We build loading equipment to order for sheet-metal job shops, one cell per customer. Their laser cutters stand idle while two people and a crane fetch each sheet, so we want a column-mounted loading manipulator with a hand-worked drawer rack.

1. It takes single sheets off a stack and lays them on a laser bed 900 mm high. Sheets are 3,000 x 1,500 or 4,000 x 2,000 mm, up to 300 kg, often oily, in steel, stainless steel or aluminium.
2. Reach from the column's axis to the sheet's middle: at least 2.0 m. Vertical travel: at least 1.1 m.
3. To keep up with the cutter, it swings at 30°/s and lifts at 92 mm/s with full load.
4. Sheets land within ±2.5 mm.
5. The rack has six levels of 3,000 kg each. One person draws a level out by hand. The arm must serve at least two levels; a fork truck can reach the others.
6. Shut, the rack keeps within 5.2 x 3.0 m of floor, with the aisle in front free. Nothing may stand higher than 3.1 m, because a crane passes above.
7. ISO 10218-1 applies. A swinging axis that runs away at full speed and load must be stopped mechanically, without its brake. A power cut must not drop the sheet.
8. Supply is 220 V, 6 kVA, and air at 0.6 MPa. The cell stands indoors, in cutting dust.
9. We expect to sell 60 sets a year at a middle price: customers compare us with a crane and a helper, but pay for a machine that runs all day.
10. Our trade is steel fabrication and machining. There is no budget for moulds or casting patterns at this volume.

## Design

**What a 300 kg sheet asks of an arm**

The weight is only 2.9 kN, but it hangs far out and is wide. A 4,000 x 2,000 sheet has 300 x (4² + 2²) / 12 = 500 kg m² about its own middle. At 2.28 m from the column that becomes 500 + 300 x 2.28² = 2,060 kg m². With the arm I estimate 2,860. Tilting moments and inertia therefore size the machine.

**Swinging level, lifting separately**

A gantry over rack and bed would span some 9 m and need a new frame for every customer. A boom with a pitching shoulder would hold 365 kg x 9.81 x 2.28 m = 8.2 kN m with its motor all day, counting a 65 kg gripper. I choose vertical axes throughout: slew, elbow and wrist only accelerate the load, and one lift carries it. A single rigid arm couldn't change its radius, so there are two links, of 980 and 1,300 mm. Link 1 is fixed to the lift carriage and the whole column slews.

Link 1 is a 150 x 150 x 8 tube in S355 with two ribs below, link 2 a 120 x 100 x 6 tube. Sheet and gripper put 4.65 kN m into link 2, about 60 MPa.

**A lift that carries everything**

Payload, gripper, link 2 and carriage come to about 300 + 65 + 58 + 110 = 533 kg, or 5.2 kN. The lift is rated at 6.2 kN. A ball screw would put the load on one nut, so two 12B roller chains share it: 3.1 kN each against a breaking load of 29 kN.

On 17-tooth sprockets of 51.8 mm radius, 6.2 kN is 321 N m. A 3:1 planetary stage (500 N m) leaves 107 N m for a 30:1 worm gearbox (160 N m) and, at some 70% efficiency, about 5 N m for a 7.2 N m servo. At 92 mm/s the motor turns at about 1,530 rpm.

Two size 45 rails guide the carriage on four blocks 210 mm apart. Sheet and gripper load each by up to 365 x 9.81 x (1.72 + 0.92) m / 0.42 m = 22.5 kN, with the elbow at 45°, before the links' own weight, against a static rating of about 100 kN.

**The elbow's 5 kN m**

With link 2's weight, the elbow is tilted by 5.0 kN m. A reducer small enough for a Ø200 barrel can't bear that, so it only turns the joint. Link 2 runs on two 32020 taper roller bearings round a hollow 42CrMo4 spindle. Their load centres lie 78 mm apart, so each bears 64 kN against about 280 kN static.

**Torque for turning**

I allow 2 s to reach 30°/s, which is 0.26 rad/s², for one axis at a time. When slew, elbow and wrist start together, they draw on their peaks of 2,400, 1,000 and 450 N m.

- Slew needs 2,860 x 0.26 = 750 N m and has 1,200. An 18-tooth pinion on the 104-tooth slewing ring takes 208 N m from a 230 N m planetary gearbox.
- The elbow needs about 1,200 x 0.26 = 315 N m and has 400, from a 164:1 cycloidal reducer. Holding link 2 straight while slew starts takes 0.26 x (1,200 + 365 x 0.98 x 1.3) = 435 N m, from its peak.
- The wrist needs about 526 x 0.26 = 138 N m and has 150, from a 175:1 reducer whose own crossed-roller bearing carries the gripper.

**Holding oily sheets of any metal**

Magnets fail on aluminium and most stainless steel, and clamps can't get under a stacked sheet. Eight Ø140 suction cups hang from a frame of 40 x 80 aluminium profile. Inside its 132 mm lip a cup holds 1,095 N at 0.8 bar; an even share is 368 N, and I estimate 530 N at the worst cup under the largest sheet. Each cup hangs on a spring preloaded to 180 N, with 42 mm of stroke, so that the outer cups don't carry a sagging sheet alone.

Two ejectors serve the outer four and the inner four cups. If one circuit fails, the other bears 736 N a cup. Check valves and a 0.75 l reservoir in each are to hold the vacuum through a power cut.

**Stopping a runaway**

At 30°/s the slewing load brings ½ x 2,860 x 0.524² = 393 J. Neither the space beside the pinion nor the 25 mm gap between the links has room for rubber of that capacity. Thin 6063-T6 cups fold up instead: one for each direction of slew and two for each direction of the elbow. I estimate 27.8 kN over 25 mm, or 690 J, for slew. The cups are used once and then renewed, those of the slew through a hatch in the pedestal.

**A rack whose doors are its rails**

A drawer must come out 2.4 m for the arm to reach its sheets. Fixed rails would block the aisle for about 2 m. Telescopic slides would tip the rack with 30 kN x 1.25 m = 37.5 kN m. So the two doors carry tracks. Open, they continue those of the frame, each standing on its own roller and bolted to the floor; shut, they leave the aisle free.

The smaller format is the worse load, since it lies 500 mm off centre and bears on three joists. One door roller then takes about 14.5 kN from the sheets and 2 kN from drawer and door, within its 2,200 kg. The middle joist, 60 x 120 x 3 in S355, takes 45%, or 13.4 kN. At its sheet-pin hole 700 mm from the middle that is 8.3 kN x 1.41 m - 5.8 kN x 0.65 m = 7.9 kN m, or 290 MPa. The frame's tracks, taken as simply supported between their posts, reach about 230 MPa under a front wheel.

**Steel without patterns**

At 60 sets a year, nothing repays a casting pattern. Plates are laser-cut, tubes sawn, covers bent from 2 mm sheet. The column is a 20 mm front plate closed by a bent 10 mm shell and a welded strip. Bearing and rail seats are machined after welding, so weld distortion doesn't reach them. Shafts and housings are turned. Servos, reducers, slewing ring, rails, chains, wheels and vacuum units are bought.

**Lines through four axes**

Cables and air rise through the slewing ring, follow the carriage in an energy chain and loop over the elbow. At the wrist, air and signals pass down a 12 mm tube through the hollow motor to a rotary union with slip rings, so nothing winds up there.

**Assembly and service**

Base and column are joined lying on trestles, because the turntable's screws are reached through the bore of the base plate. They are then stood up and anchored. The slew drive is lowered into mesh, then come carriage, link 1, link 2 with its shims, and the suction frame. The chain idlers have 34 mm of take-up; after one pitch of it, two links can come out.

**Check against the brief**

1. 300 kg: met by static calculation, with 5.2 of 6.2 kN on the lift and 530 of 1,095 N on the worst cup. The cup lips travel from 375 to 1,625 mm above the floor, which covers the bed. The ends of a 4,000 mm sheet overhang the outer cups by 1.24 m: at 4.8 mm thick they sag some 200 mm below these swivelling cups, and thinner sheets more, so how thin a large sheet can be is to be tested. Nothing in the gripper parts oily sheets that stick together, so lifting them singly is to be tested too. Two of 300 kg would load the worst cup with 2 x 530 = 1,060 N of its 1,095 N, and a sheet could fall. Before release the gripper needs a device that peels up one edge first, and a double-sheet sensor that stops the lift. I estimate 25 to 55 mm of clearance between the door tracks as the largest sheet leaves; to be tested.
2. Reach 2,280 mm of 2,000 asked and travel 1,250 mm of 1,100: met.
3. Speeds: met for the lift. Slew reaches 29.7°/s at its motor's rated 2,000 rpm; the last 1% lies above that rating and is to be tested.
4. ±2.5 mm: missed at a large sheet's far end. I estimate ±1.75 mm of play at the wrist, but 4.28 m out slew alone gives (0.2 / 208 + 0.0023 / 5.8) x 4,280 / 2 = ±2.9 mm. Before release its gears need at most 0.1 mm and 3 arcmin of backlash instead of 0.2 mm and 8 arcmin, which leaves ±1.4 mm from slew; the landing is then to be tested.
5. Six levels of 3,000 kg: to be proved by a load test, since small sheets leave the joists only about 1.2 to yield. Steelwork asks 1.5, so before release the joists need 5 mm walls: 7.9 kN m / 41.2 cm³ = 192 MPa leaves 1.85, for some 80 kg more a drawer. The tracks, at 355 / 230 = 1.54, are to be worked out again with that weight. The pull on a full drawer, around 300 N, is to be tested. The arm serves the lower three levels. Serving all six would take a column about 1.1 m taller, 3.7 m in all, which the crane forbids.
6. Shut, the rack measures 4,700 x 2,705 mm over its bolt handles and stands 2,740 mm high; the robot stands 2,556 mm. The limits are 5,200 x 3,000 and 3,100 mm: met.
7. Runaway: missed at the wrist, which has no fixed stop, only its brake. For slew and elbow it is to be tested by crushing tubes on a press. If the slew drive also pushes at its 2,400 N m peak, the energy is about 640 J, close to the 690 J estimated. Before release the wrist needs a fixed stop with folding cups, tested on the press too, for ½ x 526 x 0.524² = 72 J plus its drive's push. They must sit beside link 2, because the 18 mm between it and the gripper leave no room for the elbow's Ø18 cups. The wrist's ±180° then shrinks, and the range left is to be worked out. A power cut leaves 321 / 90 = 3.6 N m on the lift's 8 N m brake, which holds it; how long the vacuum holds is also to be tested. The rest of ISO 10218-1 isn't shown and needs a risk assessment.
8. Supply: met for power; at rated load and full speed, lift, slew, elbow and wrist give 0.57 + 0.63 + 0.21 + 0.08 = 1.5 kW, or 2.9 kW at their peaks, of 6 kVA. The ejectors' air flow is to be worked out. Bearings and rail blocks are sealed against dust, but the oiled lift chains run open to it; their life is to be tested.
9. Price: not costed; to be done before release. Running all day isn't shown: the fatigue life of the links' welds is to be worked out.
10. No moulds or patterns: met.

The model doesn't yet have the changes needed before release: its joists still have 3 mm walls and its slew gears their full backlash, and it lacks the peeling device, the double-sheet sensor and the wrist's fixed stop with folding cups.

design.py (build123d, millimetres) builds the pieces and their assembly, and ends with product, the parts list, where each made piece names the folder of its shop programs. Its other words: bodies: what moves as one, the first standing still; joins: how the copies of a body hold; joints: a tree, each at 0 in the pose drawn; stops: copies that meet at the end of a range; loops: pins that close a linkage; couples: gears, screws, belts and cables; springs: their two ends; cables: drawn only; order: each copy with the way it comes from, and how far; show: about six seconds of the product at work; stands: false if it is held, hung or bolted down; mounted: what a wall, door or bench holds; digs: goes into the ground; carries: the load of its use; yearly: how many are made in a year; spec: the ratings, loads, sizes and flows of such a product; drives: what moves each axis; tools: tool points with their payload; tolerances: datums, sizes and fits that matter, by piece. Part 1 of 6:

FILE: design.py
"""Four-axis column robot that loads sheets with a suction frame, and its six-drawer sheet rack."""

import math
from collections import namedtuple

from build123d import *


Tube = namedtuple("Tube", "w h wall")
Servo = namedtuple("Servo", "size pilot circle screw shaft key shaft_length body cap cap_length rotor bore")
Reducer = namedtuple("Reducer", "flange pilot circle screw output out_circle out_screw back")
CrushTube = namedtuple("CrushTube", "d wall length stud stud_length")

# Metric screws: pitch, clearance hole, ISO 4762 head and its counterbore
PITCH = {5: 0.8, 6: 1, 8: 1.25, 10: 1.5, 12: 1.75, 16: 2}
CLEAR = {5: 5.5, 6: 6.6, 8: 9, 10: 11, 12: 13.5, 16: 17.5}
HEAD = {5: 8.5, 6: 10, 8: 13, 10: 16, 12: 18, 16: 24}
SINK = {5: 9.5, 6: 11, 8: 15, 10: 18, 12: 20, 16: 26}
COUNTERSINK = {6: 13.44, 8: 17.92}  # ISO 10642
EDGE = 0.5  # chamfer of turned edges, and of cut edges that a hand meets
FIT = 0.04  # taken off a spigot
SKIN = 2  # sheet of the covers
BUSH_HOLE = 36  # for a conduit bush

# Axes
UPPER_ARM, FOREARM = 980, 1300
ELBOW_BEND, HEAD_TURN = 70, 7
SLEW_RANGE, ELBOW_RANGE, WRIST_RANGE = 150, 135, 180
LIFT_DOWN, LIFT_UP = 300, 950
# Aluminium tubes fold up to stop a runaway of slew or elbow at full speed and load, with no help from the brake (ISO 10218-1); they are then renewed
SLEW_CRUSH, FOLD_CRUSH, CRUSH_FLOOR = CrushTube(36, 1.8, 38, 10, 18), CrushTube(18, 1.2, 36, 6, 9), 2

# Base
BASE, BASE_T, BASE_CORNER, BASE_BORE = 750, 25, 30, 300
ANCHOR_HOLE = 26  # M24 floor anchors on a 650 square
ANCHORS = [(i * a, j * b) for a, b in ((325, 240), (240, 325)) for i in (-1, 1) for j in (-1, 1)]
LEVEL_SQUARE = 680
PEDESTAL_D, PEDESTAL_H, PEDESTAL_T = 600, 195, 10  # it rises behind the skirt to guard the gears
CORE_D, CORE_H = 340, 120
SEAT_D, SEAT_T, REGISTER = PEDESTAL_D - 2 * PEDESTAL_T - 0.2, 25, 2  # the shell is drawn round the seat before its seam is welded
SEAT_TOP = BASE_T + CORE_H + SEAT_T
INLET_D, INLET_H, INLET_SCREWS = 50, 72, 76
HATCH_AT, HATCH_Z, HATCH_H, HATCH_LAP, HATCH_HALF, HATCH_CORE, HATCH_COVER = 90, 65, 80, 10, 15, 22, 20  # hand holes on the far side
HATCH_SCREWS = [HATCH_AT + s * (HATCH_HALF + HATCH_COVER) / 2 for s in (-1, 1)]
HAND_HOLE = (100, 60)  # in the ring seat above the hatch, for changing the crush tubes
EARTH_AT, EARTH_H, EARTH_Z, EARTH_T, EARTH_WASHER_T = -78, 35, 950, 2, 0.8
TRUNK_D, TRUNK_CLAMP_W = 42, 22  # the lines that rise through the slewing ring
GUSSET_L, GUSSET_H, GUSSET_T, GUSSET_TOE = 140, 110, 15, 20

# Slew drive
MODULE, RING_TEETH, PINION_TEETH, BACKLASH, FACE = 4, 104, 18, 0.2, 40  # the backlash comes off the ring's teeth alone
RING_OUTER_CIRCLE, RING_INNER_CIRCLE, RING_BOLTS = 372, 260, 20
RING_SPIGOT, RING_RACE, RING_BORE, RING_H = 400, 315, 225, 45
PINION_X = MODULE * (RING_TEETH + PINION_TEETH) / 2
PINION_Z, PINION_L, PINION_BORE, PINION_KEY, PINION_RECESS = SEAT_TOP + 3, 70, 32, 10, 16
PINION_OUTSIDE = [(MODULE * (PINION_TEETH + 2), 0, FACE + 2), (52, FACE + 2, PINION_L)]
PINION_INSIDE = [(44, 0, PINION_RECESS), (PINION_BORE, PINION_RECESS, PINION_L)]
KEY_RISE, WIDE_KEY_RISE, KEY_PLAY = 3.3, 3.8, 0.3  # DIN 6885 keyway depth in a hub, for keys to 12 wide and for 14; room over the key
WASHER_D, WASHER_T = 42, 4
PLANETARY_RATIO, PLANETARY_L, PLANETARY_FLANGE, PLANETARY_PILOT = 70, 150, 15, 90
STOP_RADIUS, DOG_ANGLE, DOG_W, DOG_T, DOG_L, DOG_HOLE = 242, 17, 50, 25, 52, 28  # the crush tubes on the dogs strike at 152
SLEW_STOP_W, SLEW_STOP_T, SLEW_STOP_H, SLEW_STOP_TAPER = 70, 20, 50, 9  # a wedge, so that the tubes meet it square
# One switch on the cam brakes the slew to 4 degrees a second, both stop it.
SLOW_ANGLE, LIMIT_ANGLE, SWITCH_ANGLE, SWITCH_RADIUS, CAM_W, CAM_T = 133, 151, 26, 281, 16, 4
CAM_Z, CAM_REBATE = SEAT_TOP + 48, (18, 3)
SWITCH_Z = CAM_Z + CAM_T + 2

# Turntable and hood
TABLE_D, TABLE_T, TABLE_TOP, TABLE_BORE = 640, 25, 250, 120
TABLE_Z = TABLE_TOP - TABLE_T
SKIRT_D, SKIRT_H, SKIRT_Z, SKIRT_SCREW_Z = TABLE_D + 2 * SKIN + 0.2, 80, 165, 236
SKIRT_SEAM, SKIRT_GAP, SEAM_EDGE = 90, 1, 0.7  # an open band, drawn tight by its screws
SKIRT_ANGLES = [SKIRT_SEAM + a for a in (4, 60, 120, 180, 240, 300, 356)]
HOOD_H, HOOD_ANGLE, HOOD_INNER = 340, 45, 206
HOOD_STAYS = [(275, -115), (275, 115)]
KEY_HOLE, KEY_HOLE_AT = 20, 25  # way in to the ring screws
STAY_D, STAY_STUD = 14, 10

# Column
COLUMN_FRONT, COLUMN_BACK, COLUMN_W, COLUMN_L = -137, 150, 300, 2085
FRONT_T, COLUMN_T, COLUMN_BEND, CLOSER_W = 20, 10, 12, 100
COLUMN_DEPTH = COLUMN_BACK - COLUMN_FRONT - FRONT_T
CROWN_Z, CROWN_T, CROWN_FRONT = TABLE_TOP + COLUMN_L, 20, -182
CROWN_SCREWS = [(x, y) for x in (50, 120) for y in (-120, 120)]  # they plug the threads for lifting eyes
COVER_W, COVER_LONG, COVER_SHORT, COVER_LAP, COVER_EDGE = 240, 560, 345, 35, 15
COVERS = [(1125, COVER_LONG), (1690, COVER_LONG), (2147.5, COVER_SHORT)]  # middle, height
RATING_W, RATING_H, RATING_T, RATING_Z = 170, 210, 1, 975
PUMP_Z, PUMP_SCREWS, OIL_HOLE, GROMMET_HOLE = 760, 150, (-85, 625), 20
SIDE_HOLES = [(78, 450), (38, 2280)]  # to the duct, to the lift motor
BOX_X, POWER_Z, BOX_Z, FILTER_Z, UNIT_SCREWS = 60, 990, 1260, 1650, 100
BOX_L, BOX_W, BOX_H, GLAND_L, GLAND_WALL = 160, 120, 80, 15, 5.5
# Motor power and signals have a box each, and every cable its own gland: end of the box, across it, out from the wall, diameter of the cable
POWER_GLANDS = {
    "power trunk": (-1, -38, 56, 20), "earth": (-1, -38, 22, 6), "lift power": (-1, 40, 58, 8),
    "slew power": (-1, 40, 24, 10), "elbow power": (-1, 4, 58, 8), "wrist power": (-1, 4, 24, 8),
}
SIGNAL_GLANDS = {
    "signal trunk": (-1, -45, 64, 12), "lower lift switch": (-1, -20, 64, 5), "elbow encoder": (-1, 2, 64, 6), "wrist encoder": (-1, 24, 64, 6), "pump": (-1, 46, 64, 6),
    "frame signals": (-1, -45, 38, 4), "beacon": (-1, -20, 38, 5), "slew switch 1": (-1, 2, 38, 5), "slew switch 2": (-1, 24, 38, 5), "slew encoder": (-1, 46, 38, 7),
    "upper lift switch": (1, -30, 58, 5), "lift encoder": (1, 0, 58, 6), "pressure switch": (1, 30, 58, 5),
}
DUCT_FROM, DUCT_TO, DUCT_HEAD_FROM, DUCT_DEPTH = 45, 135, -20, 100
DUCT_Z, DUCT_HEAD_Z, DUCT_TOP = 265, 1265, 1400
DUCT_STAY_X, DUCT_STAY_Z = 115, (620, 1200, 1295, 1350)

# Lift: size 45 profile rails with low blocks
RAIL_W, RAIL_H, RAIL_L, RAIL_PITCH, RAIL_HOLES = 45, 38, 2040, 105, 20
RAIL_Y, RAIL_SEAT, RAIL_SEAT_W, RAIL_SINK = 105, 2, 45.2, 17
RAIL_X, RAIL_MID = COLUMN_FRONT + RAIL_SEAT, TABLE_TOP + COLUMN_L / 2
BLOCK_W, BLOCK_H, BLOCK_L, BLOCK_SCREWS, BLOCK_SPAN = 86, 60, 139, 60, 210
CARRIAGE_W, CARRIAGE_H, CARRIAGE_T, CARRIAGE_Z = 300, 350, 24, 1165  # ground on both faces
CARRIAGE_X = RAIL_X - BLOCK_H
STOP_W, STOP_T, STOP_L, STOP_HOLE = 30, 30, 52, 38
BUFFER_D, BUFFER_L = 30, 20
# 12B roller chains on 17 teeth
CHAIN_PITCH, ROLLER, CHAIN_INSIDE, CHAIN_W, CHAIN_H, CHAIN_LINKS = 19.05, 12.07, 11.7, 20, 16, 232
SPROCKET_TEETH, SPROCKET_D, SPROCKET_T, SPROCKET_HUB, SPROCKET_SCREW_L, CHAIN_Y = 17, 112, 11, 80, 12, 30
SPROCKET_R = CHAIN_PITCH / 2 / math.sin(math.pi / SPROCKET_TEETH)
CHAIN_RUN = (CHAIN_LINKS - SPROCKET_TEETH) / 2
SHAFT_X, SHAFT_Z = -104, 2428
IDLER_Z = SHAFT_Z - CHAIN_RUN * CHAIN_PITCH
CHAIN_X = SHAFT_X - SPROCKET_R
TAKE_UP = 34  # of the idlers; after one pitch of it, two links can come out of each chain
CHAIN_SLOT, IDLER_WINDOW, SPANNER_WINDOW = (28, 92), (100, 140 + TAKE_UP), (156, 28 + TAKE_UP)
ANCHOR_W, ANCHOR_H, ANCHOR_T, CLAMP_T = 90, 120, 20, 8
ANCHOR_Z = SHAFT_Z - 66.5 * CHAIN_PITCH
ANCHOR_SCREWS, CLAMP_SCREWS, CLAMP_SINK = (24, 92), [(0, -22), (0, 22)], 10.5
COMB_L, COMB_H, COMB_T, COMB_SEATS = 4 * CHAIN_PITCH + 6, 26, 8, 4
SPACER_D, SPACER_L = 16, 27.5
# The worm gearbox turns a sun shaft that runs through the hollow head shaft to a planetary stage on the far bearing block, whose carrier drives the sprockets.
# The rated 6200 N are 321 N m at the sprockets, 110 N m at the worm wheel and 5 N m at the motor.
WORM_RATIO, WORM_CENTRES, WORM_W, WORM_FACE, WORM_CIRCLE = 30, 63, 104, 96, 95
STAGE_RATIO, STAGE_D, STAGE_L, STAGE_HUB, STAGE_SUN = 3, 140, 108, (64, -2, 52), (56, 52.5, 99)
PIN_D, CLIP_GROOVE, CLIP_T = 25, 23.9, 1.2  # DIN 471 25
SUN_SHAFT = [(PIN_D - 0.02, -174, -69.9), (CLIP_GROOVE, -69.9, -68.6), (PIN_D - 0.02, -68.6, 165)]
SPROCKET_BORE = 50  # the ends of this seat are the shoulders of the 6009 bearings
HEAD_SHAFT = [(45.01, -66, -49.8), (SPROCKET_BORE - 0.02, -49.8, 49.8), (45.01, 49.8, 67), (44 - 0.02, 67, 122)]
HEAD_BORE = [(27, HEAD_SHAFT[0][1], HEAD_SHAFT[-1][2])]
SUN_KEYS = [(8, 7, 80, -122, PIN_D), (8, 7, 36, 144, PIN_D)]  # DIN 6885: width, height, length, place, shaft
HEAD_KEYS = [(14, 9, 70, 0, SPROCKET_BORE), (12, 8, 50, 94.5, 44)]
PILLOW_Y, PILLOW_T, PILLOW_W, PILLOW_FOOT, PILLOW_SCREWS, PILLOW_LIP = 50, 20, 104, 25, 124, 68
PILLOW_L, PILLOW_SEAT, PILLOW_PLAY = 146, 2, 0.2  # the milled feet stand in line against the front shoulder of one channel in the head plate
PILLOW_H = SHAFT_Z - CROWN_Z - CROWN_T + PILLOW_SEAT
HEAD_BEARING = (45, 75, 16)  # 6009
IDLER_END = [(PIN_D + 0.01, 22.5, 37.5), (CLIP_GROOVE, 37.5, 38.8), (PIN_D + 0.01, 38.8, 42), (24, 42, 83)]
IDLER_AXLE = [*[(d, -z1, -z0) for d, z0, z1 in IDLER_END[::-1]], (32, -IDLER_END[0][1], IDLER_END[0][1]), *IDLER_END]
TENSION_Y, AXLE_FLATS, AXLE_FLAT_FROM, TENSION_DROP = 72, 18, 60, 16 + TAKE_UP
LUG_W, LUG_L = 30, 28
GUARD_W, FOOT_GUARD_DEPTH, FOOT_GUARD_Z, FOOT_GUARD_H, FOOT_GUARD_STAYS = 162, 36, TABLE_TOP + 8, 420, (220, 380)
HEAD_GUARD_X, HEAD_GUARD_H, HEAD_GUARD_L, HEAD_GUARD_STAYS = -89, 142, 2 * PILLOW_Y - 2, [(-24, -30), (-24, 30)]

# Energy chain
LINK_PITCH, LINK_H, LINK_W, LINK_COUNT, LINK_BEND = 75, 42, 90, 21, 45
LINK_X, LINK_Y, LINK_Z, LINK_LOWEST = 22, -200, 1254, 10
LINK_SCREWS, FREE_LINKS = 50, range(1, 16)
BRACKET_W, BRACKET_T, BRACKET_H, BRACKET_DROP = 95, 4, 44, 1.5 * LINK_PITCH

# Link 1
ARM_TUBE, ARM_Z = Tube(150, 150, 8), 1085
ARM_TOP = ARM_Z + ARM_TUBE.h
FLANGE_T = 20
ARM_ROOT = CARRIAGE_X - CARRIAGE_T - FLANGE_T
FLANGE_SCREWS = [(i * u, v) for u, v in ((105, 105), (35, 105), (110, 35), (110, -35), (105, -105), (30, -150)) for i in (-1, 1)]
FLANGE_DOWELS, DOWEL = [(-125, 0), (125, 0)], 12
RIB_L, RIB_H, RIB_T, RIB_FLAT, RIB_TIP, RIB_Y = 585, 95, 8, 60, 8, 54
RIB_HOLES = [(34, 50, 42), (103, 42, 38), (188, 33, 30), (274, 26, 22), (357, 20, 18)]  # from the root, down, diameter
ARM_INLET, ARM_OUTLET = 520, 165  # from the elbow
# The drive trips at 136 degrees; at 145 the dog on link 2 strikes two crush tubes on the stop under link 1
FOLD_T, FOLD_ANGLE, FOLD_STOP_X, FOLD_STOP_L, FOLD_STOP_W, FOLD_TUBE_SPAN = 22, 21, 128, 48, 41, 26
FOLD_RADIUS, FOLD_DOG_L, FOLD_DOG_W, FOLD_DOG_TAPER = 120, 66, 38, 9

# Servos and cycloidal reducers
SERVO_130 = Servo(130, 110, 145, 8, 22, 6, 50, 145, 90, 40, 72, 0)
SERVO_110 = Servo(110, 95, 130, 8, 19, 6, 45, 138, 76, 35, 66, 0)
SERVO_80 = Servo(80, 70, 90, 6, 22, 6, 35, 98, 70, 28, 54, 13)
SERVO_FLANGE, SOCKET_L, PLUG_L = 12, 8, 24
# A 300 kg sheet of 3000 x 1500 has 26 times the inertia of the elbow's rotor and 29 times that of the wrist's.
ELBOW_GEAR, ELBOW_RATIO = Reducer(159, 136, 147, 6, 108, 84, 10, 112), 164
WRIST_GEAR, WRIST_RATIO = Reducer(133, 113, 123, 5, 92, 62, 8, 72), 175
GEAR_SEAT, GEAR_FLANGE, GEAR_L, GEAR_MOTOR, GEAR_BOLTS, OUTPUT_BOLTS = 20, 44, 65, 77, 16, 9  # above the output face
OUTPUT_PILOT, ADAPTER_SINK = 40, 7

# Elbow: link 2 turns on two 32020 taper roller bearings round a hollow spindle
ELBOW_D, ELBOW_OUT, ELBOW_PAD = 200, 35, 2
ELBOW_OUTSIDE = [(168, 0, ELBOW_PAD), (ELBOW_D, ELBOW_PAD, ARM_TUBE.h)]
ELBOW_INSIDE = [(112, 0, ELBOW_OUT - 2), (ELBOW_GEAR.pilot, ELBOW_OUT - 2, ELBOW_OUT + GEAR_SEAT), (168, ELBOW_OUT + GEAR_SEAT, ARM_TUBE.h)]
LID_CIRCLE = 184
TAPER_BEARING, TAPER_CUP_W, SEAL_BORE, SEAL_W, HUB_SHOULDER = (100, 150, 32), 24, 120, 12, 13
CUP_SEAT = TAPER_BEARING[1] - 0.03  # N7
SPINDLE_CIRCLE, SPINDLE_BOLTS, SPINDLE_FLANGE, SPINDLE_NECK = 140, 12, 20, 32
SPINDLE_FILLET = 6  # under the seal's sleeve: 125 MPa with its notch at full payload, against an endurance limit of 260
# A retainer is screwed to the spindle's end; the shims between it and the lower cone are chosen to set the preload
RETAINER_D, RETAINER_T, RETAINER_RIM, RETAINER_CIRCLE, RETAINER_BOLTS, PRELOAD_SHIM = 120, 10, 6, 80, 8, 1
RETAINER_OUTSIDE, RETAINER_INSIDE = [(RETAINER_D, 0, RETAINER_RIM), (TAPER_BEARING[0] - 0.2, RETAINER_RIM, RETAINER_T)], [(54, 0, RETAINER_T)]
RETAINER_Z = -(SPINDLE_NECK + 2 * TAPER_BEARING[2] + HUB_SHOULDER + PRELOAD_SHIM + RETAINER_RIM)
SPINDLE_END = RETAINER_Z + RETAINER_T
SPINDLE_OUTSIDE = [(TAPER_BEARING[0] + 0.02, SPINDLE_END, -SPINDLE_FLANGE), (166, -SPINDLE_FLANGE, 0), (112 - FIT, 0, 4)]
SPINDLE_INSIDE = [(56, SPINDLE_END, 4)]
SLEEVE_OUTSIDE, SLEEVE_BORE = [(SEAL_BORE, 0, SPINDLE_NECK - SPINDLE_FLANGE)], TAPER_BEARING[0] + 0.06
SLEEVE_INSIDE = [(SLEEVE_BORE / 2 + r, z) for r, z in ((EDGE, 0), (0, EDGE), (0, SLEEVE_OUTSIDE[0][2] - SPINDLE_FILLET), (SPINDLE_FILLET, SLEEVE_OUTSIDE[0][2]))]
HEXAGON, HEXAGON_L, HEXAGON_PLAY = 30, 36, 0.06  # retaining compound fills the play
DRIVE_SHAFT = [(HEXAGON - 0.2, -160, -157), (36, -157, -14), (106, -14, 0), (OUTPUT_PILOT - FIT, 0, 3)]
CAP_D, CAP_T, CAP_CIRCLE, CAP_BOLTS = 180, 6, 162, 16  # its screws hold 2100 N m by friction, twice the drive's peak
CAP_OUTSIDE = [(CAP_D, 0, CAP_T), (CUP_SEAT - FIT, CAP_T, CAP_T + 1.5), (50, CAP_T + 1.5, 34)]

# Link 2 and wrist
FOREARM_TUBE, FOREARM_Z = Tube(120, 100, 6), 960
FOREARM_TOP = FOREARM_Z + FOREARM_TUBE.h
HUB_H = FOREARM_TUBE.h + 3
HUB_SEAT = ARM_Z - SPINDLE_NECK - TAPER_BEARING[2] - FOREARM_Z
HUB_OUTSIDE = [(ELBOW_D, 0, FOREARM_TUBE.h), (160, FOREARM_TUBE.h, HUB_H)]
HUB_INSIDE = [(CAP_D + 1, 0, CAP_T), (CUP_SEAT, CAP_T, HUB_SEAT - HUB_SHOULDER), (136, HUB_SEAT - HUB_SHOULDER, HUB_SEAT), (CUP_SEAT, HUB_SEAT, HUB_H)]
WRIST_D, WRIST_OUT = 158, 4
WRIST_INSIDE = [(WRIST_GEAR.pilot, 0, WRIST_OUT + GEAR_SEAT), (138, WRIST_OUT + GEAR_SEAT, FOREARM_TUBE.h)]
FOREARM_INLET, FOREARM_OUTLET, BEACON_X, BEACON_CIRCLE = 1085, 115, 205, 84  # from the wrist
TOOL_D, TOOL_CIRCLE, TOOL_BOLTS, TOOL_PIN, TOOL_RECESS, RECESS_DEPTH = 160, 125, 6, 10, 80, 6  # ISO 9409-1-125-6-M10
TOOL_T, TOOL_H, TOOL_PILOT = 16, 22, 40
TOOL_OUTSIDE = [(TOOL_D - FIT, 0, TOOL_T), (WRIST_GEAR.output, TOOL_T, TOOL_H), (OUTPUT_PILOT - FIT, TOOL_H, TOOL_H + 3)]
TOOL_INSIDE = [(TOOL_RECESS, 0, RECESS_DEPTH), (22, RECESS_DEPTH, TOOL_H + 3)]
TOOL_Z = FOREARM_Z + WRIST_OUT - TOOL_H
# Air and signals go down the wrist's axis in a tube that stands still, to a rotary union under the hub plate
FEED_D, FEED_WALL, FEED_L, FEED_THREAD, FEED_GRIP = 12, 0.5, 274, 16, 25
UNION_D, UNION_L, UNION_FLANGE, UNION_CIRCLE, UNION_SHAFT = 56, 70, 8, 70, 24

# Suction frame: 40 x 80 profile with 8 mm slots
PLATE_W, PLATE_L, PLATE_T = 360, 420, 10
CENTRING_OUTSIDE, CENTRING_INSIDE = [(TOOL_PILOT + 0.05, 1 - PLATE_T, 0), (TOOL_RECESS - FIT, 0, RECESS_DEPTH - 1)], [(22, 1 - PLATE_T, RECESS_DEPTH - 1)]
PROFILE_W, PROFILE_H, PROFILE_CORE, PROFILE_SINK, PROFILE_TAP = 40, 80, 6.8, 13, 24
T_SLOT = [(4.1, 0), (4.1, 4.3), (10, 4.3), (10, 6.8), (4.6, 12.2)]  # half width, depth
PROFILE_VOID = [(16.5, 6.8), (10, 6.8), (4.6, 12.2)]
FRAME_W, FRAME_L, STRINGER_X = 690, 1560, 160
FRAME_TOP = TOOL_Z - PLATE_T
FRAME_Z = FRAME_TOP - PROFILE_H
CUP_X, CUP_ROWS = 390, (-760, -190, 190, 760)
CROSS_L, STRINGER_L = FRAME_W - 2 * PROFILE_W, 2 * CUP_ROWS[2] - PROFILE_W
PLATE_SCREWS = [(x, y) for y in CUP_ROWS[1:3] for x in (-110, 110)] + [(x, y) for x in (-STRINGER_X, STRINGER_X) for y in (-100, 100)]
EJECTOR_X, RESERVOIR_Y, MANIFOLD_Y = 105, 134, 85
AIR_UNITS = [(-EJECTOR_X, 0, 90), (EJECTOR_X, 0, 90), (0, -RESERVOIR_Y, 0), (0, RESERVOIR_Y, 0), (0, -MANIFOLD_Y, 0), (0, MANIFOLD_Y, 0)]  # the last is the sheet sensor
BAR_L, BAR_W, BAR_T, BAR_SCREWS = 840, 44, 10, 560
BAR_Z = FRAME_Z - BAR_T
# Each cup swivels on a rod that hangs on a preloaded spring inside its stem, so that all eight share a sagging sheet
# Up to 300 kg, no cup bears more than 390 N (3000 x 1500) or 530 N (4000 x 2000). Inside its lip a cup holds 1090 N at the
# 0.8 bar from which the vacuum switches let the lift start, and 820 N at the 0.6 bar at which they have it set the sheet down.
CUP_D, CUP_H, CUP_Z, CUP_PORT, PORT_H = 140, 38, 675, 28, 62
BALL_D, BALL_H, STUD_H, CUP_TILT = 16, 49, 78, 15
STEM_Z, STEM_D, STEM_BORE, STEM_FLOOR, STEM_STROKE, STEM_NUT = CUP_Z + STUD_H, 22, 19, 8, 25, 6
GUIDE_D, GUIDE_L, GUIDE_HEAD, GUIDE_POCKET, GUIDE_NUT = 27, 50, 16, 13, 6
GUIDE_Z = BAR_Z - GUIDE_HEAD
GUIDE_OUTSIDE, GUIDE_INSIDE = [(34, 0, GUIDE_HEAD), (GUIDE_D, GUIDE_HEAD, GUIDE_L)], [(26, 0, GUIDE_POCKET), (STEM_D, GUIDE_POCKET, GUIDE_L)]
SPRING_D, SPRING_WIRE, SPRING_L, SPRING_FREE, SPRING_COILS = 25.4, 1.4, STEM_STROKE + GUIDE_POCKET, 48, 4
HANGER_D, HANGER_WIRE, HANGER_L, HANGER_FREE, HANGER_COILS, HANGER_STROKE = 18.6, 3, 147, 170, 28, 42  # shot-peened; 7.8 N/mm, from 180 to 505 N
ROD_D, ROD_HEAD = 10, STEM_FLOOR + HANGER_L
ROD_OUTSIDE = [(8, -12, -2), (6.2, -2, 0), (ROD_D - 0.1, 0, STEM_FLOOR + HANGER_STROKE), (12.2, STEM_FLOOR + HANGER_STROKE, ROD_HEAD), (STEM_BORE - 0.2, ROD_HEAD, ROD_HEAD + 10)]
ROD_FLATS = (13, ROD_HEAD + 4, ROD_OUTSIDE[-1][2])  # across, from, to
STEM_STOP, STEM_TOP = GUIDE_Z - STEM_STROKE - STEM_Z, ROD_FLATS[1]
STEM_OUTSIDE = [(STEM_D, 0, STEM_STOP - 4), (30, STEM_STOP - 4, STEM_STOP), (STEM_D - 2 * FIT, STEM_STOP, STEM_TOP)]
TEE_Y, TEE_Z, VALVE_X, VALVE_Z, VALVE_OFFSET, VALVE_L = (CUP_ROWS[2] + CUP_ROWS[3]) / 2, FRAME_TOP - 12, 360, FRAME_Z + 5, 110, 44

# Rack for sheets of 4000 x 2000, set so that the arm reaches a drawn drawer
RACK_TURN, RACK_ALONG, RACK_AWAY = 65, 465, 3440
RACK_L, RACK_D, RACK_H = 4700, 2350, 2600
POST, SQUARE, DEEP, JOIST, TIE = Tube(120, 200, 4), Tube(120, 120, 3), Tube(60, 140, 3), Tube(60, 120, 3), Tube(60, 60, 3)
TRACK, STILE, DOOR_BEAM, UPRIGHT, DOUBLER = Tube(40, 60, 4), Tube(100, 150, 3), Tube(150, 100, 3), Tube(80, 50, 2), Tube(50, 140, 2)
FOOT, FOOT_T, FOOT_HOLE = 200, 10, 18
INSIDE_X = RACK_L / 2 - POST.w
TRACK_X = INSIDE_X - TRACK.w / 2
LEVELS = [345 + 375 * k for k in range(6)]  # tops of the tracks; the lift serves the lower three, the others hold stock
BEAM_Y = (170, RACK_D - DEEP.w / 2)
BACK_POSTS, TOP_TIES = (-1100, 0, 1100), (-780, 780)
DOOR_Z, DOOR_H, DOOR_BACK, DOOR_GAP, DOOR_OPEN = 50, 2520, -110, 20, 90
HINGE_Y = -2
LUG_REACH = HINGE_Y - DOOR_BACK
HINGE_X = INSIDE_X - LUG_REACH  # an open door's tracks continue those of the frame
DOOR_W, DOOR_FRONT = HINGE_X - DOOR_GAP, DOOR_BACK - STILE.h
UPRIGHTS = (440, 1700)
HINGE_Z, HINGE_T, HINGE_R, HINGE_ROOT, THRUST_T = (170, 2470), 20, 32, (12, 84), 3
PAD_W, PAD_H, PAD_T, SHIM_T = 84, 120, 10, 2  # the shims are chosen to suit the welded lugs
HINGE_PIN = [(PIN_D - 0.2, -9, -3.5), (CLIP_GROOVE, -3.5, -2.2), (PIN_D - 0.2, -2.2, 2 * HINGE_T + THRUST_T), (38, 2 * HINGE_T + THRUST_T, 51)]
WHEEL_D, WHEEL_W, WHEEL_PLAY, AXLE_COLLAR = 100, 39, 0.3, 4
WHEEL_RACE = [(33, 0, 4), (44, 4, 11), (33, 11, WHEEL_W - 11), (44, WHEEL_W - 11, WHEEL_W - 4), (33, WHEEL_W - 4, WHEEL_W)]
ROLLER_RACE = [(37, 0, 4), (50, 4, 13), (37, 13, WHEEL_W - 13), (50, WHEEL_W - 13, WHEEL_W - 4), (37, WHEEL_W - 4, WHEEL_W)]
ROLLER_ARM, ROLLER_DROP = Tube(60, 140, 8), 35  # a drawn drawer stands on the doors' rollers; the arm spans the whole height of the door beam
WHEEL_AXLE = [(PIN_D - 0.1, -DEEP.w - 6, 0), (35, 0, AXLE_COLLAR), (PIN_D - FIT, AXLE_COLLAR, 43.5), (CLIP_GROOVE, 43.5, 44.8), (PIN_D - FIT, 44.8, 49)]
DRAWER_X, DRAWER_Y, DRAWER_D, DRAWER_STROKE = 2173, 60, 2200, 2400
JOIST_PITCH, DOUBLER_L = 672, 750  # a sheet 2000 wide lies on all four joists
JOISTS = [DRAWER_Y + DOUBLER.w + JOIST.w / 2 + JOIST_PITCH * k for k in range(4)]
WHEELS_Y = (DRAWER_Y + 400, DRAWER_Y + DRAWER_D - 400)
END_STOP_W, END_STOP_DEPTH, END_STOP_L, END_STOP_INSET, SHEET_STOP_X = 25, 60, 70, 3, 1950
TRACK_BUFFER_D, TRACK_BUFFER_L = 40, 50  # a full drawer at 0.3 m/s brings 70 J to each
# An index plunger under each drawer enters a hole in the frame's track, or in the open door's
CATCH_Y, CATCH_DROP, CATCH_INSET, CATCH_PIN, CATCH_STROKE, CATCH_THREAD, CATCH_NOSE = 335, 44, 22, 12, 15, 20, 33
CATCH_LUG_W, CATCH_LUG_T = 40, 15
HANDLE_D, HANDLE_W, HANDLE_H, HANDLE_BEND = 14, 180, 90, 25
PEG_X, PEG_L = 1085, 80
SHEET, SHEET_T, STACK_H = (3000, 1500), 3, 9
SHEET_Z = LEVELS[1] + JOIST.h + STACK_H
# Plug-in pins fence loose sheets; the holes suit 3000 x 1500 and 4000 x 2000
SHEET_PIN, SHEET_PIN_HOLE, SHEET_PLAY = [(11.5, -JOIST.h - 5, 0), (20, 0, 90)], 12, 2
SHEET_X, SHEET_Y = 500, JOISTS[0] + SHEET_PIN[1][0] / 2 + SHEET_PLAY
PIN_HOLES = [s * x for x in (700, *(SHEET[0] / 2 + SHEET_Y - JOISTS[0] + u for u in (-SHEET_X, SHEET_X))) for s in (-1, 1)]
REAR_PIN_Y = 2 * SHEET_Y + SHEET[1] - JOISTS[0]
JOIST_SPOTS = [(0, DRAWER_X - DEEP.w + x) for x in PIN_HOLES]
SHEET_PINS = [(PIN_HOLES[0], JOISTS[0]), (PIN_HOLES[3], JOISTS[0]), (PIN_HOLES[2], JOISTS[1]), (PIN_HOLES[5], JOISTS[1]), (0, REAR_PIN_Y)]
LATCH_Z, LATCH_L, LATCH_W, LATCH_T, LATCH_GRIP, LATCH_OPEN, LATCH_STAND = 680, 310, 30, 8, 120, 120, 12
LATCH_PIVOT = [(36, 0, LATCH_STAND), (PIN_D - 0.3, LATCH_STAND, 20.7), (CLIP_GROOVE, 20.7, 22), (PIN_D - 0.3, 22, 26)]
KEEPER_T, LATCH_REST = 12, 38
BOLT_D, BOLT_H, BOLT_GRIP, BOLT_BEND, BOLT_DROP, BOLT_LIFT, BOLT_STAND = 16, 585, 70, 24, 35, 15, 25  # holes in the floor take them at the open doors
BOLT_GUIDES, BOLT_GUIDE_W, BOLT_GUIDE_T, COLLAR_D, COLLAR_L = (90, 420, 494), 44, 10, 28, 12
BOLT_BUSH_D, BOLT_BUSH_LIP = 20.4, 2  # three lips grip a bolt with some 40 N, four times its weight
SOCKET_W, SOCKET_RIM, SOCKET_HOLE = 150, 25, BOLT_D + 2  # the plate that takes the bolts of the shut doors

UP, DOWN, LEFT, RIGHT, NEAR, FAR = (0, 0, 1), (0, 0, -1), (-1, 0, 0), (1, 0, 0), (0, -1, 0), (0, 1, 0)
CUT, BOTH, ENDS, MIDDLE = Mode.SUBTRACT, (-1, 1), (0, -1), [(0, 0)]


# Patterns and features


def polar(radius, angle):
    return radius * math.cos(math.radians(angle)), radius * math.sin(math.radians(angle))


def circle_of(d, count, start=0):
    return [polar(d / 2, start + 360 * k / count) for k in range(count)]


def corners(w, h, x=0, y=0):
    return [(x + i * w / 2, y + j * h / 2) for i in BOTH for j in BOTH]


def pair(span, x=0, y=0, angle=0):
    return [(x + u, y + v) for u, v in circle_of(span, 2, angle)]


SEAT_VENTS = circle_of(540, 4, 45)
RAIL_SPOTS = [(0, RAIL_PITCH * (k - (RAIL_HOLES - 1) / 2)) for k in range(RAIL_HOLES)]
BLOCK_SPOTS = corners(2 * RAIL_Y, BLOCK_SPAN)
BLOCK_SCREW_SPOTS = [s for u, v in BLOCK_SPOTS for s in corners(BLOCK_SCREWS, BLOCK_SCREWS, u, v)]
LIFT_ENDS = (ANCHOR_Z - ANCHOR_H / 2 - LIFT_DOWN, ANCHOR_Z + ANCHOR_H / 2 + LIFT_UP)
LIFT_SWITCHES = (LIFT_ENDS[0] + 10, LIFT_ENDS[1] - 10)  # they stop the lift before it meets its buffers
FOOT_GUARD_SPOTS = [(0, FOOT_GUARD_Z + z - RAIL_MID) for z in FOOT_GUARD_STAYS]
SLEW_SWITCHES = [polar(SWITCH_RADIUS, SWITCH_ANGLE + s * (LIMIT_ANGLE - SLOW_ANGLE) / 2) for s in BOTH]
CAP_SCREWS, RETAINER_SCREWS = circle_of(CAP_CIRCLE, CAP_BOLTS, 180 / CAP_BOLTS), circle_of(RETAINER_CIRCLE, RETAINER_BOLTS)
FOLD_FLANKS = [Plane((0, s * FOLD_STOP_W / 2, 0), x_dir=(*polar(-s, s * FOLD_ANGLE), 0), z_dir=(*polar(1, s * (90 + FOLD_ANGLE)), 0)) for s in BOTH]
FOLD_SPOTS = pair(FOLD_TUBE_SPAN, 0, (ARM_Z - FOREARM_TOP) / 2)
AIR_SCREWS = [s for x, y, a in AIR_UNITS for s in pair(UNIT_SCREWS, x, y, a)]


def cover_screws(height, middle=0):
    return corners(COVER_W - 2 * COVER_EDGE, height - 2 * COVER_EDGE, 0, middle)


def gear_bolts(gear):
    return circle_of(gear.circle, GEAR_BOLTS, 180 / GEAR_BOLTS)


def block(x0, x1, y0, y1, z0, z1, mode=Mode.ADD):
    with Locations(((x0 + x1) / 2, (y0 + y1) / 2, (z0 + z1) / 2)):
        Box(abs(x1 - x0), abs(y1 - y0), abs(z1 - z0), mode=mode)


def boss(d, z0, z1, spots=MIDDLE, plane=Plane.XY, mode=Mode.ADD):
    with Locations(*[plane.location * Pos(u, v, (z0 + z1) / 2) for u, v in spots]):
        Cylinder(d / 2, abs(z1 - z0), mode=mode)


def holes(d, z0, z1, spots=MIDDLE, plane=Plane.XY):
    boss(d, z0, z1, spots, plane, CUT)


def tapped(size, mouth, end, spots=MIDDLE, plane=Plane.XY):
    """Blind threads, drilled three pitches deeper."""
    holes(size, mouth, end, spots, plane)
    holes(round(size - PITCH[size], 1), end, end + math.copysign(3 * PITCH[size], end - mouth), spots, plane)


def counterbored(size, mouth, end, spots, sink=None, plane=Plane.XY):
    holes(CLEAR[size], mouth, end, spots, plane)
    holes(SINK[size], mouth, mouth + math.copysign(sink or size + 1, end - mouth), spots, plane)


def countersunk(size, depth, spots):
    """Holes for screws whose heads lie flush with the underside."""
    with Locations(*[Pos(x, y) * Rot(180, 0, 0) for x, y in spots]):
        CounterSinkHole(CLEAR[size] / 2, COUNTERSINK[size] / 2, depth, 90)


def slab(w, h, z0, z1, radius=0, x=0, y=0, plane=Plane.XY, mode=Mode.ADD):
    with BuildSketch(plane.offset(z0)) as outline:
        with Locations((x, y)):
            RectangleRounded(w, h, radius) if radius else Rectangle(w, h)
    extrude(outline.sketch, z1 - z0, dir=plane.z_dir, mode=mode)


def break_edges(part, ends=ENDS):
    """Chamfers the edges of the lowest (0) and the highest (-1) face."""
    flats = part.faces().filter_by(Plane.XY).sort_by(Axis.Z)
    chamfer([edge for end in ends for edge in flats[end].edges()], EDGE)


def prism(points, z0, z1, plane=Plane.XY, mode=Mode.ADD):
    with BuildSketch(plane.offset(z0)) as outline:
        Polygon(*points, align=None)
    extrude(outline.sketch, z1 - z0, dir=plane.z_dir, mode=mode)


def wedge(middle, half, z0, z1, mode):
    """A sector about Z, larger than any shell."""
    prism([(0, 0), polar(TABLE_D, middle - half), polar(TABLE_D, middle + half)], z0, z1, mode=mode)


def tapered(length, width, angle, height):
    """A block of that width at its middle, whose flanks open toward +X."""
    flare = length / 2 * math.tan(math.radians(angle))
    prism([(i * length / 2, j * (width / 2 + i * flare)) for i, j in ((-1, -1), (1, -1), (1, 1), (-1, 1))], 0, height)


def hexagon(flats, z0, z1, mode=Mode.ADD):
    prism(circle_of(flats / math.cos(math.pi / 6), 6), z0, z1, mode=mode)


def spun(points, mode=Mode.ADD):
    """Revolves (radius, z) points about Z."""
    with BuildSketch(Plane.XZ) as section:
        Polygon(*points, align=None)
    revolve(section.sketch, Axis.Z, mode=mode)


def contour(steps, side=1):
    """(radius, z) points of (diameter, from, to) steps, the standing corners chamfered. side is -1 for a bore."""
    points = []
    for k, (d, z0, z1) in enumerate(steps):
        for z, way, other in ((z0, 1, k - 1), (z1, -1, k + 1)):
            stands = not 0 <= other < len(steps) or side * (d - steps[other][0]) >= 4.5 * EDGE
            points += [(d / 2 - side * EDGE, z), (d / 2, z + way * EDGE)][::way] if stands else [(d / 2, z)]
    return points


def turned(outside, inside=None):
    bore = contour(inside, -1) if inside else [(0, outside[0][1]), (0, outside[-1][2])]
    spun(contour(outside) + bore[::-1])


def key_rise(width):
    return KEY_RISE if width <= 12 else WIDE_KEY_RISE


def keyed_bore(d, key, z0, z1):
    holes(d, z0, z1)
    block(0, d / 2 + key_rise(key), -key / 2, key / 2, z0, z1, CUT)


def gear_outline(teeth, start=0, backlash=0):
    """Involute spur teeth of 20 degrees."""
    pitch_r = MODULE * teeth / 2
    base_r, root_r, tip_r = pitch_r * math.cos(math.radians(20)), pitch_r - 1.25 * MODULE, pitch_r + MODULE
    involute = lambda r: math.tan(math.acos(base_r / r)) - math.acos(base_r / r)
    half = lambda r: math.degrees((math.pi * MODULE / 2 - backlash) / 2 / pitch_r + involute(pitch_r) - involute(max(r, base_r)))
    foot_r = max(base_r, root_r)
    flare = math.degrees(0.36 * MODULE / root_r) * (foot_r > root_r)  # root fillet
    with BuildLine() as tooth:
        for s in BOTH:
            ThreePointArc(*[polar(r, s * half(r)) for r in (foot_r, pitch_r, tip_r)])
            if flare:
                ThreePointArc(polar(foot_r, s * half(foot_r)), polar(root_r + MODULE / 5, s * (half(root_r) + flare / 3.5)), polar(root_r, s * (half(root_r) + flare)))
        ThreePointArc(*[polar(tip_r, s * half(tip_r)) for s in (-1, 0, 1)])
        ThreePointArc(*[polar(root_r, a) for a in (half(root_r) + flare, 180 / teeth, 360 / teeth - half(root_r) - flare)])
    return Face(Wire([edge.rotate(Axis.Z, start + 360 * k / teeth) for k in range(teeth) for edge in tooth.edges()]))


def box_tube(tube, z0, z1, plane=Plane.XY):
    """EN 10219 hollow section."""
    with BuildSketch(plane.offset(z0)) as section:
        RectangleRounded(tube.w, tube.h, 2 * tube.wall)
        RectangleRounded(tube.w - 2 * tube.wall, tube.h - 2 * tube.wall, tube.wall, mode=CUT)
    extrude(section.sketch, z1 - z0)


def channel(width, depth, length, t, bend):
    """A bent U along Z: its edges on x = 0, its back at x = depth."""
    with BuildSketch() as section:
        RectangleRounded(2 * depth, width, bend + t)
        RectangleRounded(2 * (depth - t), width - 2 * t, bend, mode=CUT)
        Rectangle(depth, width, align=(Align.MAX, Align.CENTER), mode=CUT)
    extrude(section.sketch, length)


def radial(angle):
    """The plane whose normal points outward at that angle, with its second axis up."""
    return Plane((0, 0, 0), x_dir=(*polar(1, angle + 90), 0), z_dir=(*polar(1, angle), 0))


def cope(tube, barrel):
    """How far from a barrel's axis the side walls of a coped tube end."""
    return round(math.sqrt((barrel / 2) ** 2 - (tube.w / 2 - tube.wall) ** 2) + 0.6)


def sawn_tube(tube, length, d=0, spots=(), plane=Plane.YZ, broken=()):
    """With holes of d through both walls, at spots of the plane, and a chamfer at the ends in broken."""
    with BuildPart() as p:
        box_tube(tube, 0, length)
        if broken:
            break_edges(p, broken)
        if spots:
            holes(d, -tube.h, tube.h, spots, plane)
    return p.part


def ring(bore, outside, width):
    with BuildPart() as p:
        boss(outside, 0, width)
        holes(bore, 0, width)
    return p.part


def crush_steps(tube):
    pitch = PITCH[tube.stud]
    return [(tube.stud, -tube.stud_length, -2 * pitch), (tube.stud - 1.6 * pitch, -2 * pitch, 0), (tube.d, 0, tube.length)]


def crush_tube(tube):
    """A thin cup on a stud; its chamfered rim starts the first fold."""
    with BuildPart() as p:
        turned(crush_steps(tube))
        holes(tube.d - 2 * tube.wall, CRUSH_FLOOR, tube.length)
    return p.part


# Base


def make_base_plate():
    with BuildPart() as p:
        slab(BASE, BASE, 0, BASE_T, BASE_CORNER)
        holes(ANCHOR_HOLE, 0, BASE_T, ANCHORS)
        break_edges(p, [-1])
        holes(BASE_BORE, 0, BASE_T)
        holes(16, 0, BASE_T, corners(LEVEL_SQUARE, LEVEL_SQUARE))
    return p.part


def make_pedestal_core():
    with BuildPart() as p:
        boss(CORE_D, 0, CORE_H)
        holes(CORE_D - 2 * PEDESTAL_T, 0, CORE_H)
        holes(INLET_D, 0, CORE_D, [(0, INLET_H)], Plane.XZ)
        holes(8, 0, CORE_D, [(0, EARTH_H)], radial(EARTH_AT))
        wedge(HATCH_AT, HATCH_CORE, HATCH_Z - HATCH_H / 2, HATCH_Z + HATCH_H / 2, CUT)
    return p.part


def make_pedestal_shell():
    with BuildPart() as p:
        boss(PEDESTAL_D, 0, PEDESTAL_H)
        holes(PEDESTAL_D - 2 * PEDESTAL_T, 0, PEDESTAL_H)
        holes(INLET_D, 0, PEDESTAL_D, [(0, INLET_H)], Plane.XZ)
        holes(6, 0, PEDESTAL_D, pair(INLET_SCREWS, 0, INLET_H, 90), Plane.XZ)
        wedge(HATCH_AT, HATCH_HALF, HATCH_Z - HATCH_H / 2, HATCH_Z + HATCH_H / 2, CUT)
        for angle in HATCH_SCREWS:
            holes(6, 0, PEDESTAL_D, [(0, HATCH_Z)], radial(angle))
    return p.part


def make_pedestal_cover():
    height = HATCH_H + 2 * HATCH_LAP
    with BuildPart() as p:
        boss(PEDESTAL_D + 2 * SKIN, 0, height)
        holes(PEDESTAL_D, 0, height)
        wedge(HATCH_AT, HATCH_COVER, 0, height, Mode.INTERSECT)
        for angle in HATCH_SCREWS:
            holes(7, 0, PEDESTAL_D, [(0, height / 2)], radial(angle))
    return p.part


def make_ring_seat():
    with BuildPart() as p:
        boss(SEAT_D, 0, SEAT_T)
        holes(BASE_BORE, 0, SEAT_T)
        holes(RING_SPIGOT, SEAT_T - REGISTER, SEAT_T)
        holes(16, 0, SEAT_T, circle_of(RING_OUTER_CIRCLE, RING_BOLTS))
        holes(CLEAR[8], 0, SEAT_T, SEAT_VENTS)
        slab(*HAND_HOLE, 0, SEAT_T, 25, y=STOP_RADIUS, mode=CUT)
    return p.part


def make_gusset():
    with BuildPart() as p:
        prism([(0, 0), (GUSSET_L, 0), (GUSSET_L, GUSSET_TOE), (GUSSET_TOE, GUSSET_H), (0, GUSSET_H)], 0, GUSSET_T)
    return p.part


def make_stop_block():
    with BuildPart() as p:
        slab(STOP_W, STOP_T, 0, STOP_L)
        holes(8, -STOP_T, STOP_T, [(0, STOP_HOLE)], Plane.XZ)
    return p.part


def make_slew_stop():
    outer = SLEW_STOP_W / 2
    with BuildPart() as p:
        tapered(SLEW_STOP_W, SLEW_STOP_T, SLEW_STOP_TAPER, SLEW_STOP_H)
        block(outer - CAM_REBATE[0], outer, -SLEW_STOP_T, SLEW_STOP_T, SLEW_STOP_H - CAM_REBATE[1], SLEW_STOP_H, CUT)
    return p.part


def make_slew_cam():
    with BuildPart() as p:
        boss(PEDESTAL_D - 2 * PEDESTAL_T, 0, CAM_T)
        holes(PEDESTAL_D - 2 * (PEDESTAL_T + CAM_W), 0, CAM_T)
        wedge(0, 180 - (SLOW_ANGLE + LIMIT_ANGLE) / 2, 0, CAM_T, Mode.INTERSECT)
    return p.part


# Turntable and slew drive


def make_turntable():
    with BuildPart() as p:
        boss(TABLE_D, 0, TABLE_T)
        break_edges(p, [-1])
        holes(TABLE_BORE, 0, TABLE_T)
        holes(RING_RACE - 3, 0, REGISTER)
        holes(16, 0, TABLE_T, circle_of(RING_INNER_CIRCLE, RING_BOLTS))
        holes(PLANETARY_PILOT, 0, TABLE_T, [(PINION_X, 0)])
        holes(8, 0, TABLE_T, [(PINION_X + u, v) for u, v in circle_of(SERVO_130.circle, 4, 45)])
        holes(12, 0, TABLE_T, SLEW_SWITCHES)
        holes(8, 0, TABLE_T, HOOD_STAYS)
        holes(KEY_HOLE, 0, TABLE_T, [polar(RING_OUTER_CIRCLE / 2, KEY_HOLE_AT)])
        for angle in SKIRT_ANGLES:
            tapped(6, TABLE_D / 2, TABLE_D / 2 - 13, [(0, SKIRT_SCREW_Z - TABLE_Z)], radial(angle))
    return p.part

def make_skirt():
    with BuildPart() as p:
        boss(SKIRT_D, 0, SKIRT_H)
        holes(SKIRT_D - 2 * SKIN, 0, SKIRT_H)
        break_edges(p)
        wedge(SKIRT_SEAM, SKIRT_GAP / 2, 0, SKIRT_H, CUT)
        chamfer(p.edges().filter_by(Axis.Z).sort_by_distance((*polar(SKIRT_D, SKIRT_SEAM), 0))[:2], SEAM_EDGE)
        for angle in SKIRT_ANGLES:
            holes(7, 0, SKIRT_D, [(0, SKIRT_SCREW_Z - SKIRT_Z)], radial(angle))
    return p.part


def make_stop_dog():
    with BuildPart() as p:
        slab(DOG_W, DOG_T, 0, DOG_L)
        holes(SLEW_CRUSH.stud, -DOG_T, DOG_T, [(0, DOG_HOLE)], Plane.XZ)
    return p.part


def make_slew_crush_tube():
    return crush_tube(SLEW_CRUSH)


def make_pinion():
    with BuildPart() as p:
        extrude(gear_outline(PINION_TEETH), PINION_OUTSIDE[0][2], dir=UP)
        boss(*PINION_OUTSIDE[1])
        spun([(0, 0), *contour(PINION_INSIDE, -1), (0, PINION_L)], CUT)
        keyed_bore(PINION_BORE, PINION_KEY, PINION_RECESS, PINION_L)
    return p.part


def make_pinion_retainer():
    return ring(CLEAR[10], WASHER_D, WASHER_T)


def make_hood_shell():
    with BuildPart() as p:
        boss(TABLE_D, 0, HOOD_H)
        holes(TABLE_D - 2 * SKIN, 0, HOOD_H)
        break_edges(p)
        wedge(0, HOOD_ANGLE, 0, HOOD_H, Mode.INTERSECT)
    return p.part


def make_hood_side():
    with BuildPart() as p:
        block(0, TABLE_D / 2 - HOOD_INNER, 0, HOOD_H, 0, SKIN)
        break_edges(p)
    return p.part


def make_hood_lid():
    with BuildPart() as p:
        boss(TABLE_D, 0, SKIN)
        over = SKIN / math.sin(math.radians(HOOD_ANGLE))
        prism([(x - over, y) for x, y in ((0, 0), polar(TABLE_D, -HOOD_ANGLE), polar(TABLE_D, HOOD_ANGLE))], 0, SKIN, mode=Mode.INTERSECT)
        slab(2 * COLUMN_BACK + 3, COLUMN_W + 3, 0, SKIN, COLUMN_BEND + COLUMN_T, mode=CUT)
        break_edges(p)
        holes(CLEAR[8], 0, SKIN, HOOD_STAYS)
    return p.part


def stay_steps(length):
    return [(8, -STAY_STUD, -2), (6.2, -2, 0), (STAY_D, 0, length)]


def stay(length):
    with BuildPart() as p:
        turned(stay_steps(length))
        tapped(8, length, length - 18)
    return p.part


def make_hood_stay():
    return stay(HOOD_H)


# Column


def make_column_front():
    with BuildPart() as p:
        slab(COLUMN_W, COLUMN_L, 0, FRONT_T)
        break_edges(p, [-1])
        slab(*IDLER_WINDOW, 0, FRONT_T, 12, y=IDLER_Z - TAKE_UP / 2 - RAIL_MID, mode=CUT)
        slab(*SPANNER_WINDOW, 0, FRONT_T, 8, y=IDLER_Z + 4 - TAKE_UP / 2 - RAIL_MID, mode=CUT)
        holes(8, 0, FRONT_T, [*FOOT_GUARD_SPOTS, (0, EARTH_Z - RAIL_MID)])
        for side in BOTH:
            slab(RAIL_SEAT_W, COLUMN_L, FRONT_T - RAIL_SEAT, FRONT_T, x=side * RAIL_Y, mode=CUT)
            holes(12, 0, FRONT_T, [(side * RAIL_Y, v) for _, v in RAIL_SPOTS])
        holes(12, 0, FRONT_T, [(0, z - RAIL_MID) for z in LIFT_SWITCHES])
    return p.part


def make_column_shell():
    edge = COLUMN_FRONT + FRONT_T
    with BuildPart() as p:
        channel(COLUMN_W, COLUMN_DEPTH, COLUMN_L, COLUMN_T, COLUMN_BEND)
        block(0, CLOSER_W, 0, COLUMN_W, 0, COLUMN_L, CUT)  # a strip closes this side
        break_edges(p, [-1])
        for middle, height in COVERS:
            slab(COVER_W - 2 * COVER_LAP, height - 2 * COVER_LAP, 0, COLUMN_DEPTH, 30, y=middle - TABLE_TOP, plane=Plane.YZ, mode=CUT)
            holes(6, 0, COLUMN_DEPTH, cover_screws(height, middle - TABLE_TOP), Plane.YZ)
        slab(COVER_W - 2 * COVER_LAP, HOOD_H - 110, 0, COLUMN_DEPTH, 30, y=HOOD_H / 2 + 30, plane=Plane.YZ, mode=CUT)
        holes(6, 0, COLUMN_DEPTH, pair(PUMP_SCREWS, 0, PUMP_Z - TABLE_TOP), Plane.YZ)
        holes(BUSH_HOLE, 0, COLUMN_W, [(x - edge, z - TABLE_TOP) for x, z in SIDE_HOLES], Plane.XZ)
        holes(GROMMET_HOLE, 0, COLUMN_DEPTH, [(OIL_HOLE[0], OIL_HOLE[1] - TABLE_TOP)], Plane.YZ)
        holes(CLEAR[8], 0, COLUMN_W, [(DUCT_STAY_X - edge, z - TABLE_TOP) for z in DUCT_STAY_Z], Plane.XZ)
        holes(CLEAR[6], 0, -COLUMN_W, [s for z in (POWER_Z, BOX_Z, FILTER_Z) for s in pair(UNIT_SCREWS, BOX_X - edge, z - TABLE_TOP, 90)], Plane.XZ)
    return p.part


def make_column_strip():
    with BuildPart() as p:
        slab(CLOSER_W, COLUMN_T, 0, COLUMN_L)
    return p.part


def make_head_plate():
    with BuildPart() as p:
        block(CROWN_FRONT, COLUMN_BACK, -COLUMN_W / 2, COLUMN_W / 2, 0, CROWN_T)
        fillet(p.edges().filter_by(Axis.Z).group_by(Axis.X)[-1], COLUMN_BEND + COLUMN_T)
        slab(2 * CHAIN_SLOT[0], CHAIN_SLOT[1], 0, CROWN_T, 6, x=CHAIN_X - CHAIN_SLOT[0] / 2, mode=CUT)
        break_edges(p)
        slab(*CHAIN_SLOT, 0, CROWN_T, 6, x=SHAFT_X + SPROCKET_R, mode=CUT)
        slab(PILLOW_L + PILLOW_PLAY, COLUMN_W, CROWN_T - PILLOW_SEAT, CROWN_T, x=SHAFT_X + PILLOW_PLAY / 2, mode=CUT)
        seat = p.edges(Select.LAST)
        chamfer(seat.filter_by(Axis.X).filter_by_position(Axis.Z, CROWN_T - PILLOW_SEAT, CROWN_T - PILLOW_SEAT).sort_by(SortBy.LENGTH)[-2:] + seat.filter_by(Axis.Y).group_by(Axis.Z)[-1], EDGE)
        holes(10, 0, CROWN_T, corners(PILLOW_SCREWS, 2 * PILLOW_Y + PILLOW_T, SHAFT_X) + CROWN_SCREWS)
        holes(8, 0, CROWN_T, HEAD_GUARD_STAYS)
    return p.part


def back_cover(height):
    with BuildPart() as p:
        slab(COVER_W, height, 0, SKIN, 6)
        break_edges(p)
        holes(7, 0, SKIN, cover_screws(height))
    return p.part


def make_long_cover():
    return back_cover(COVER_LONG)


def make_short_cover():
    return back_cover(COVER_SHORT)
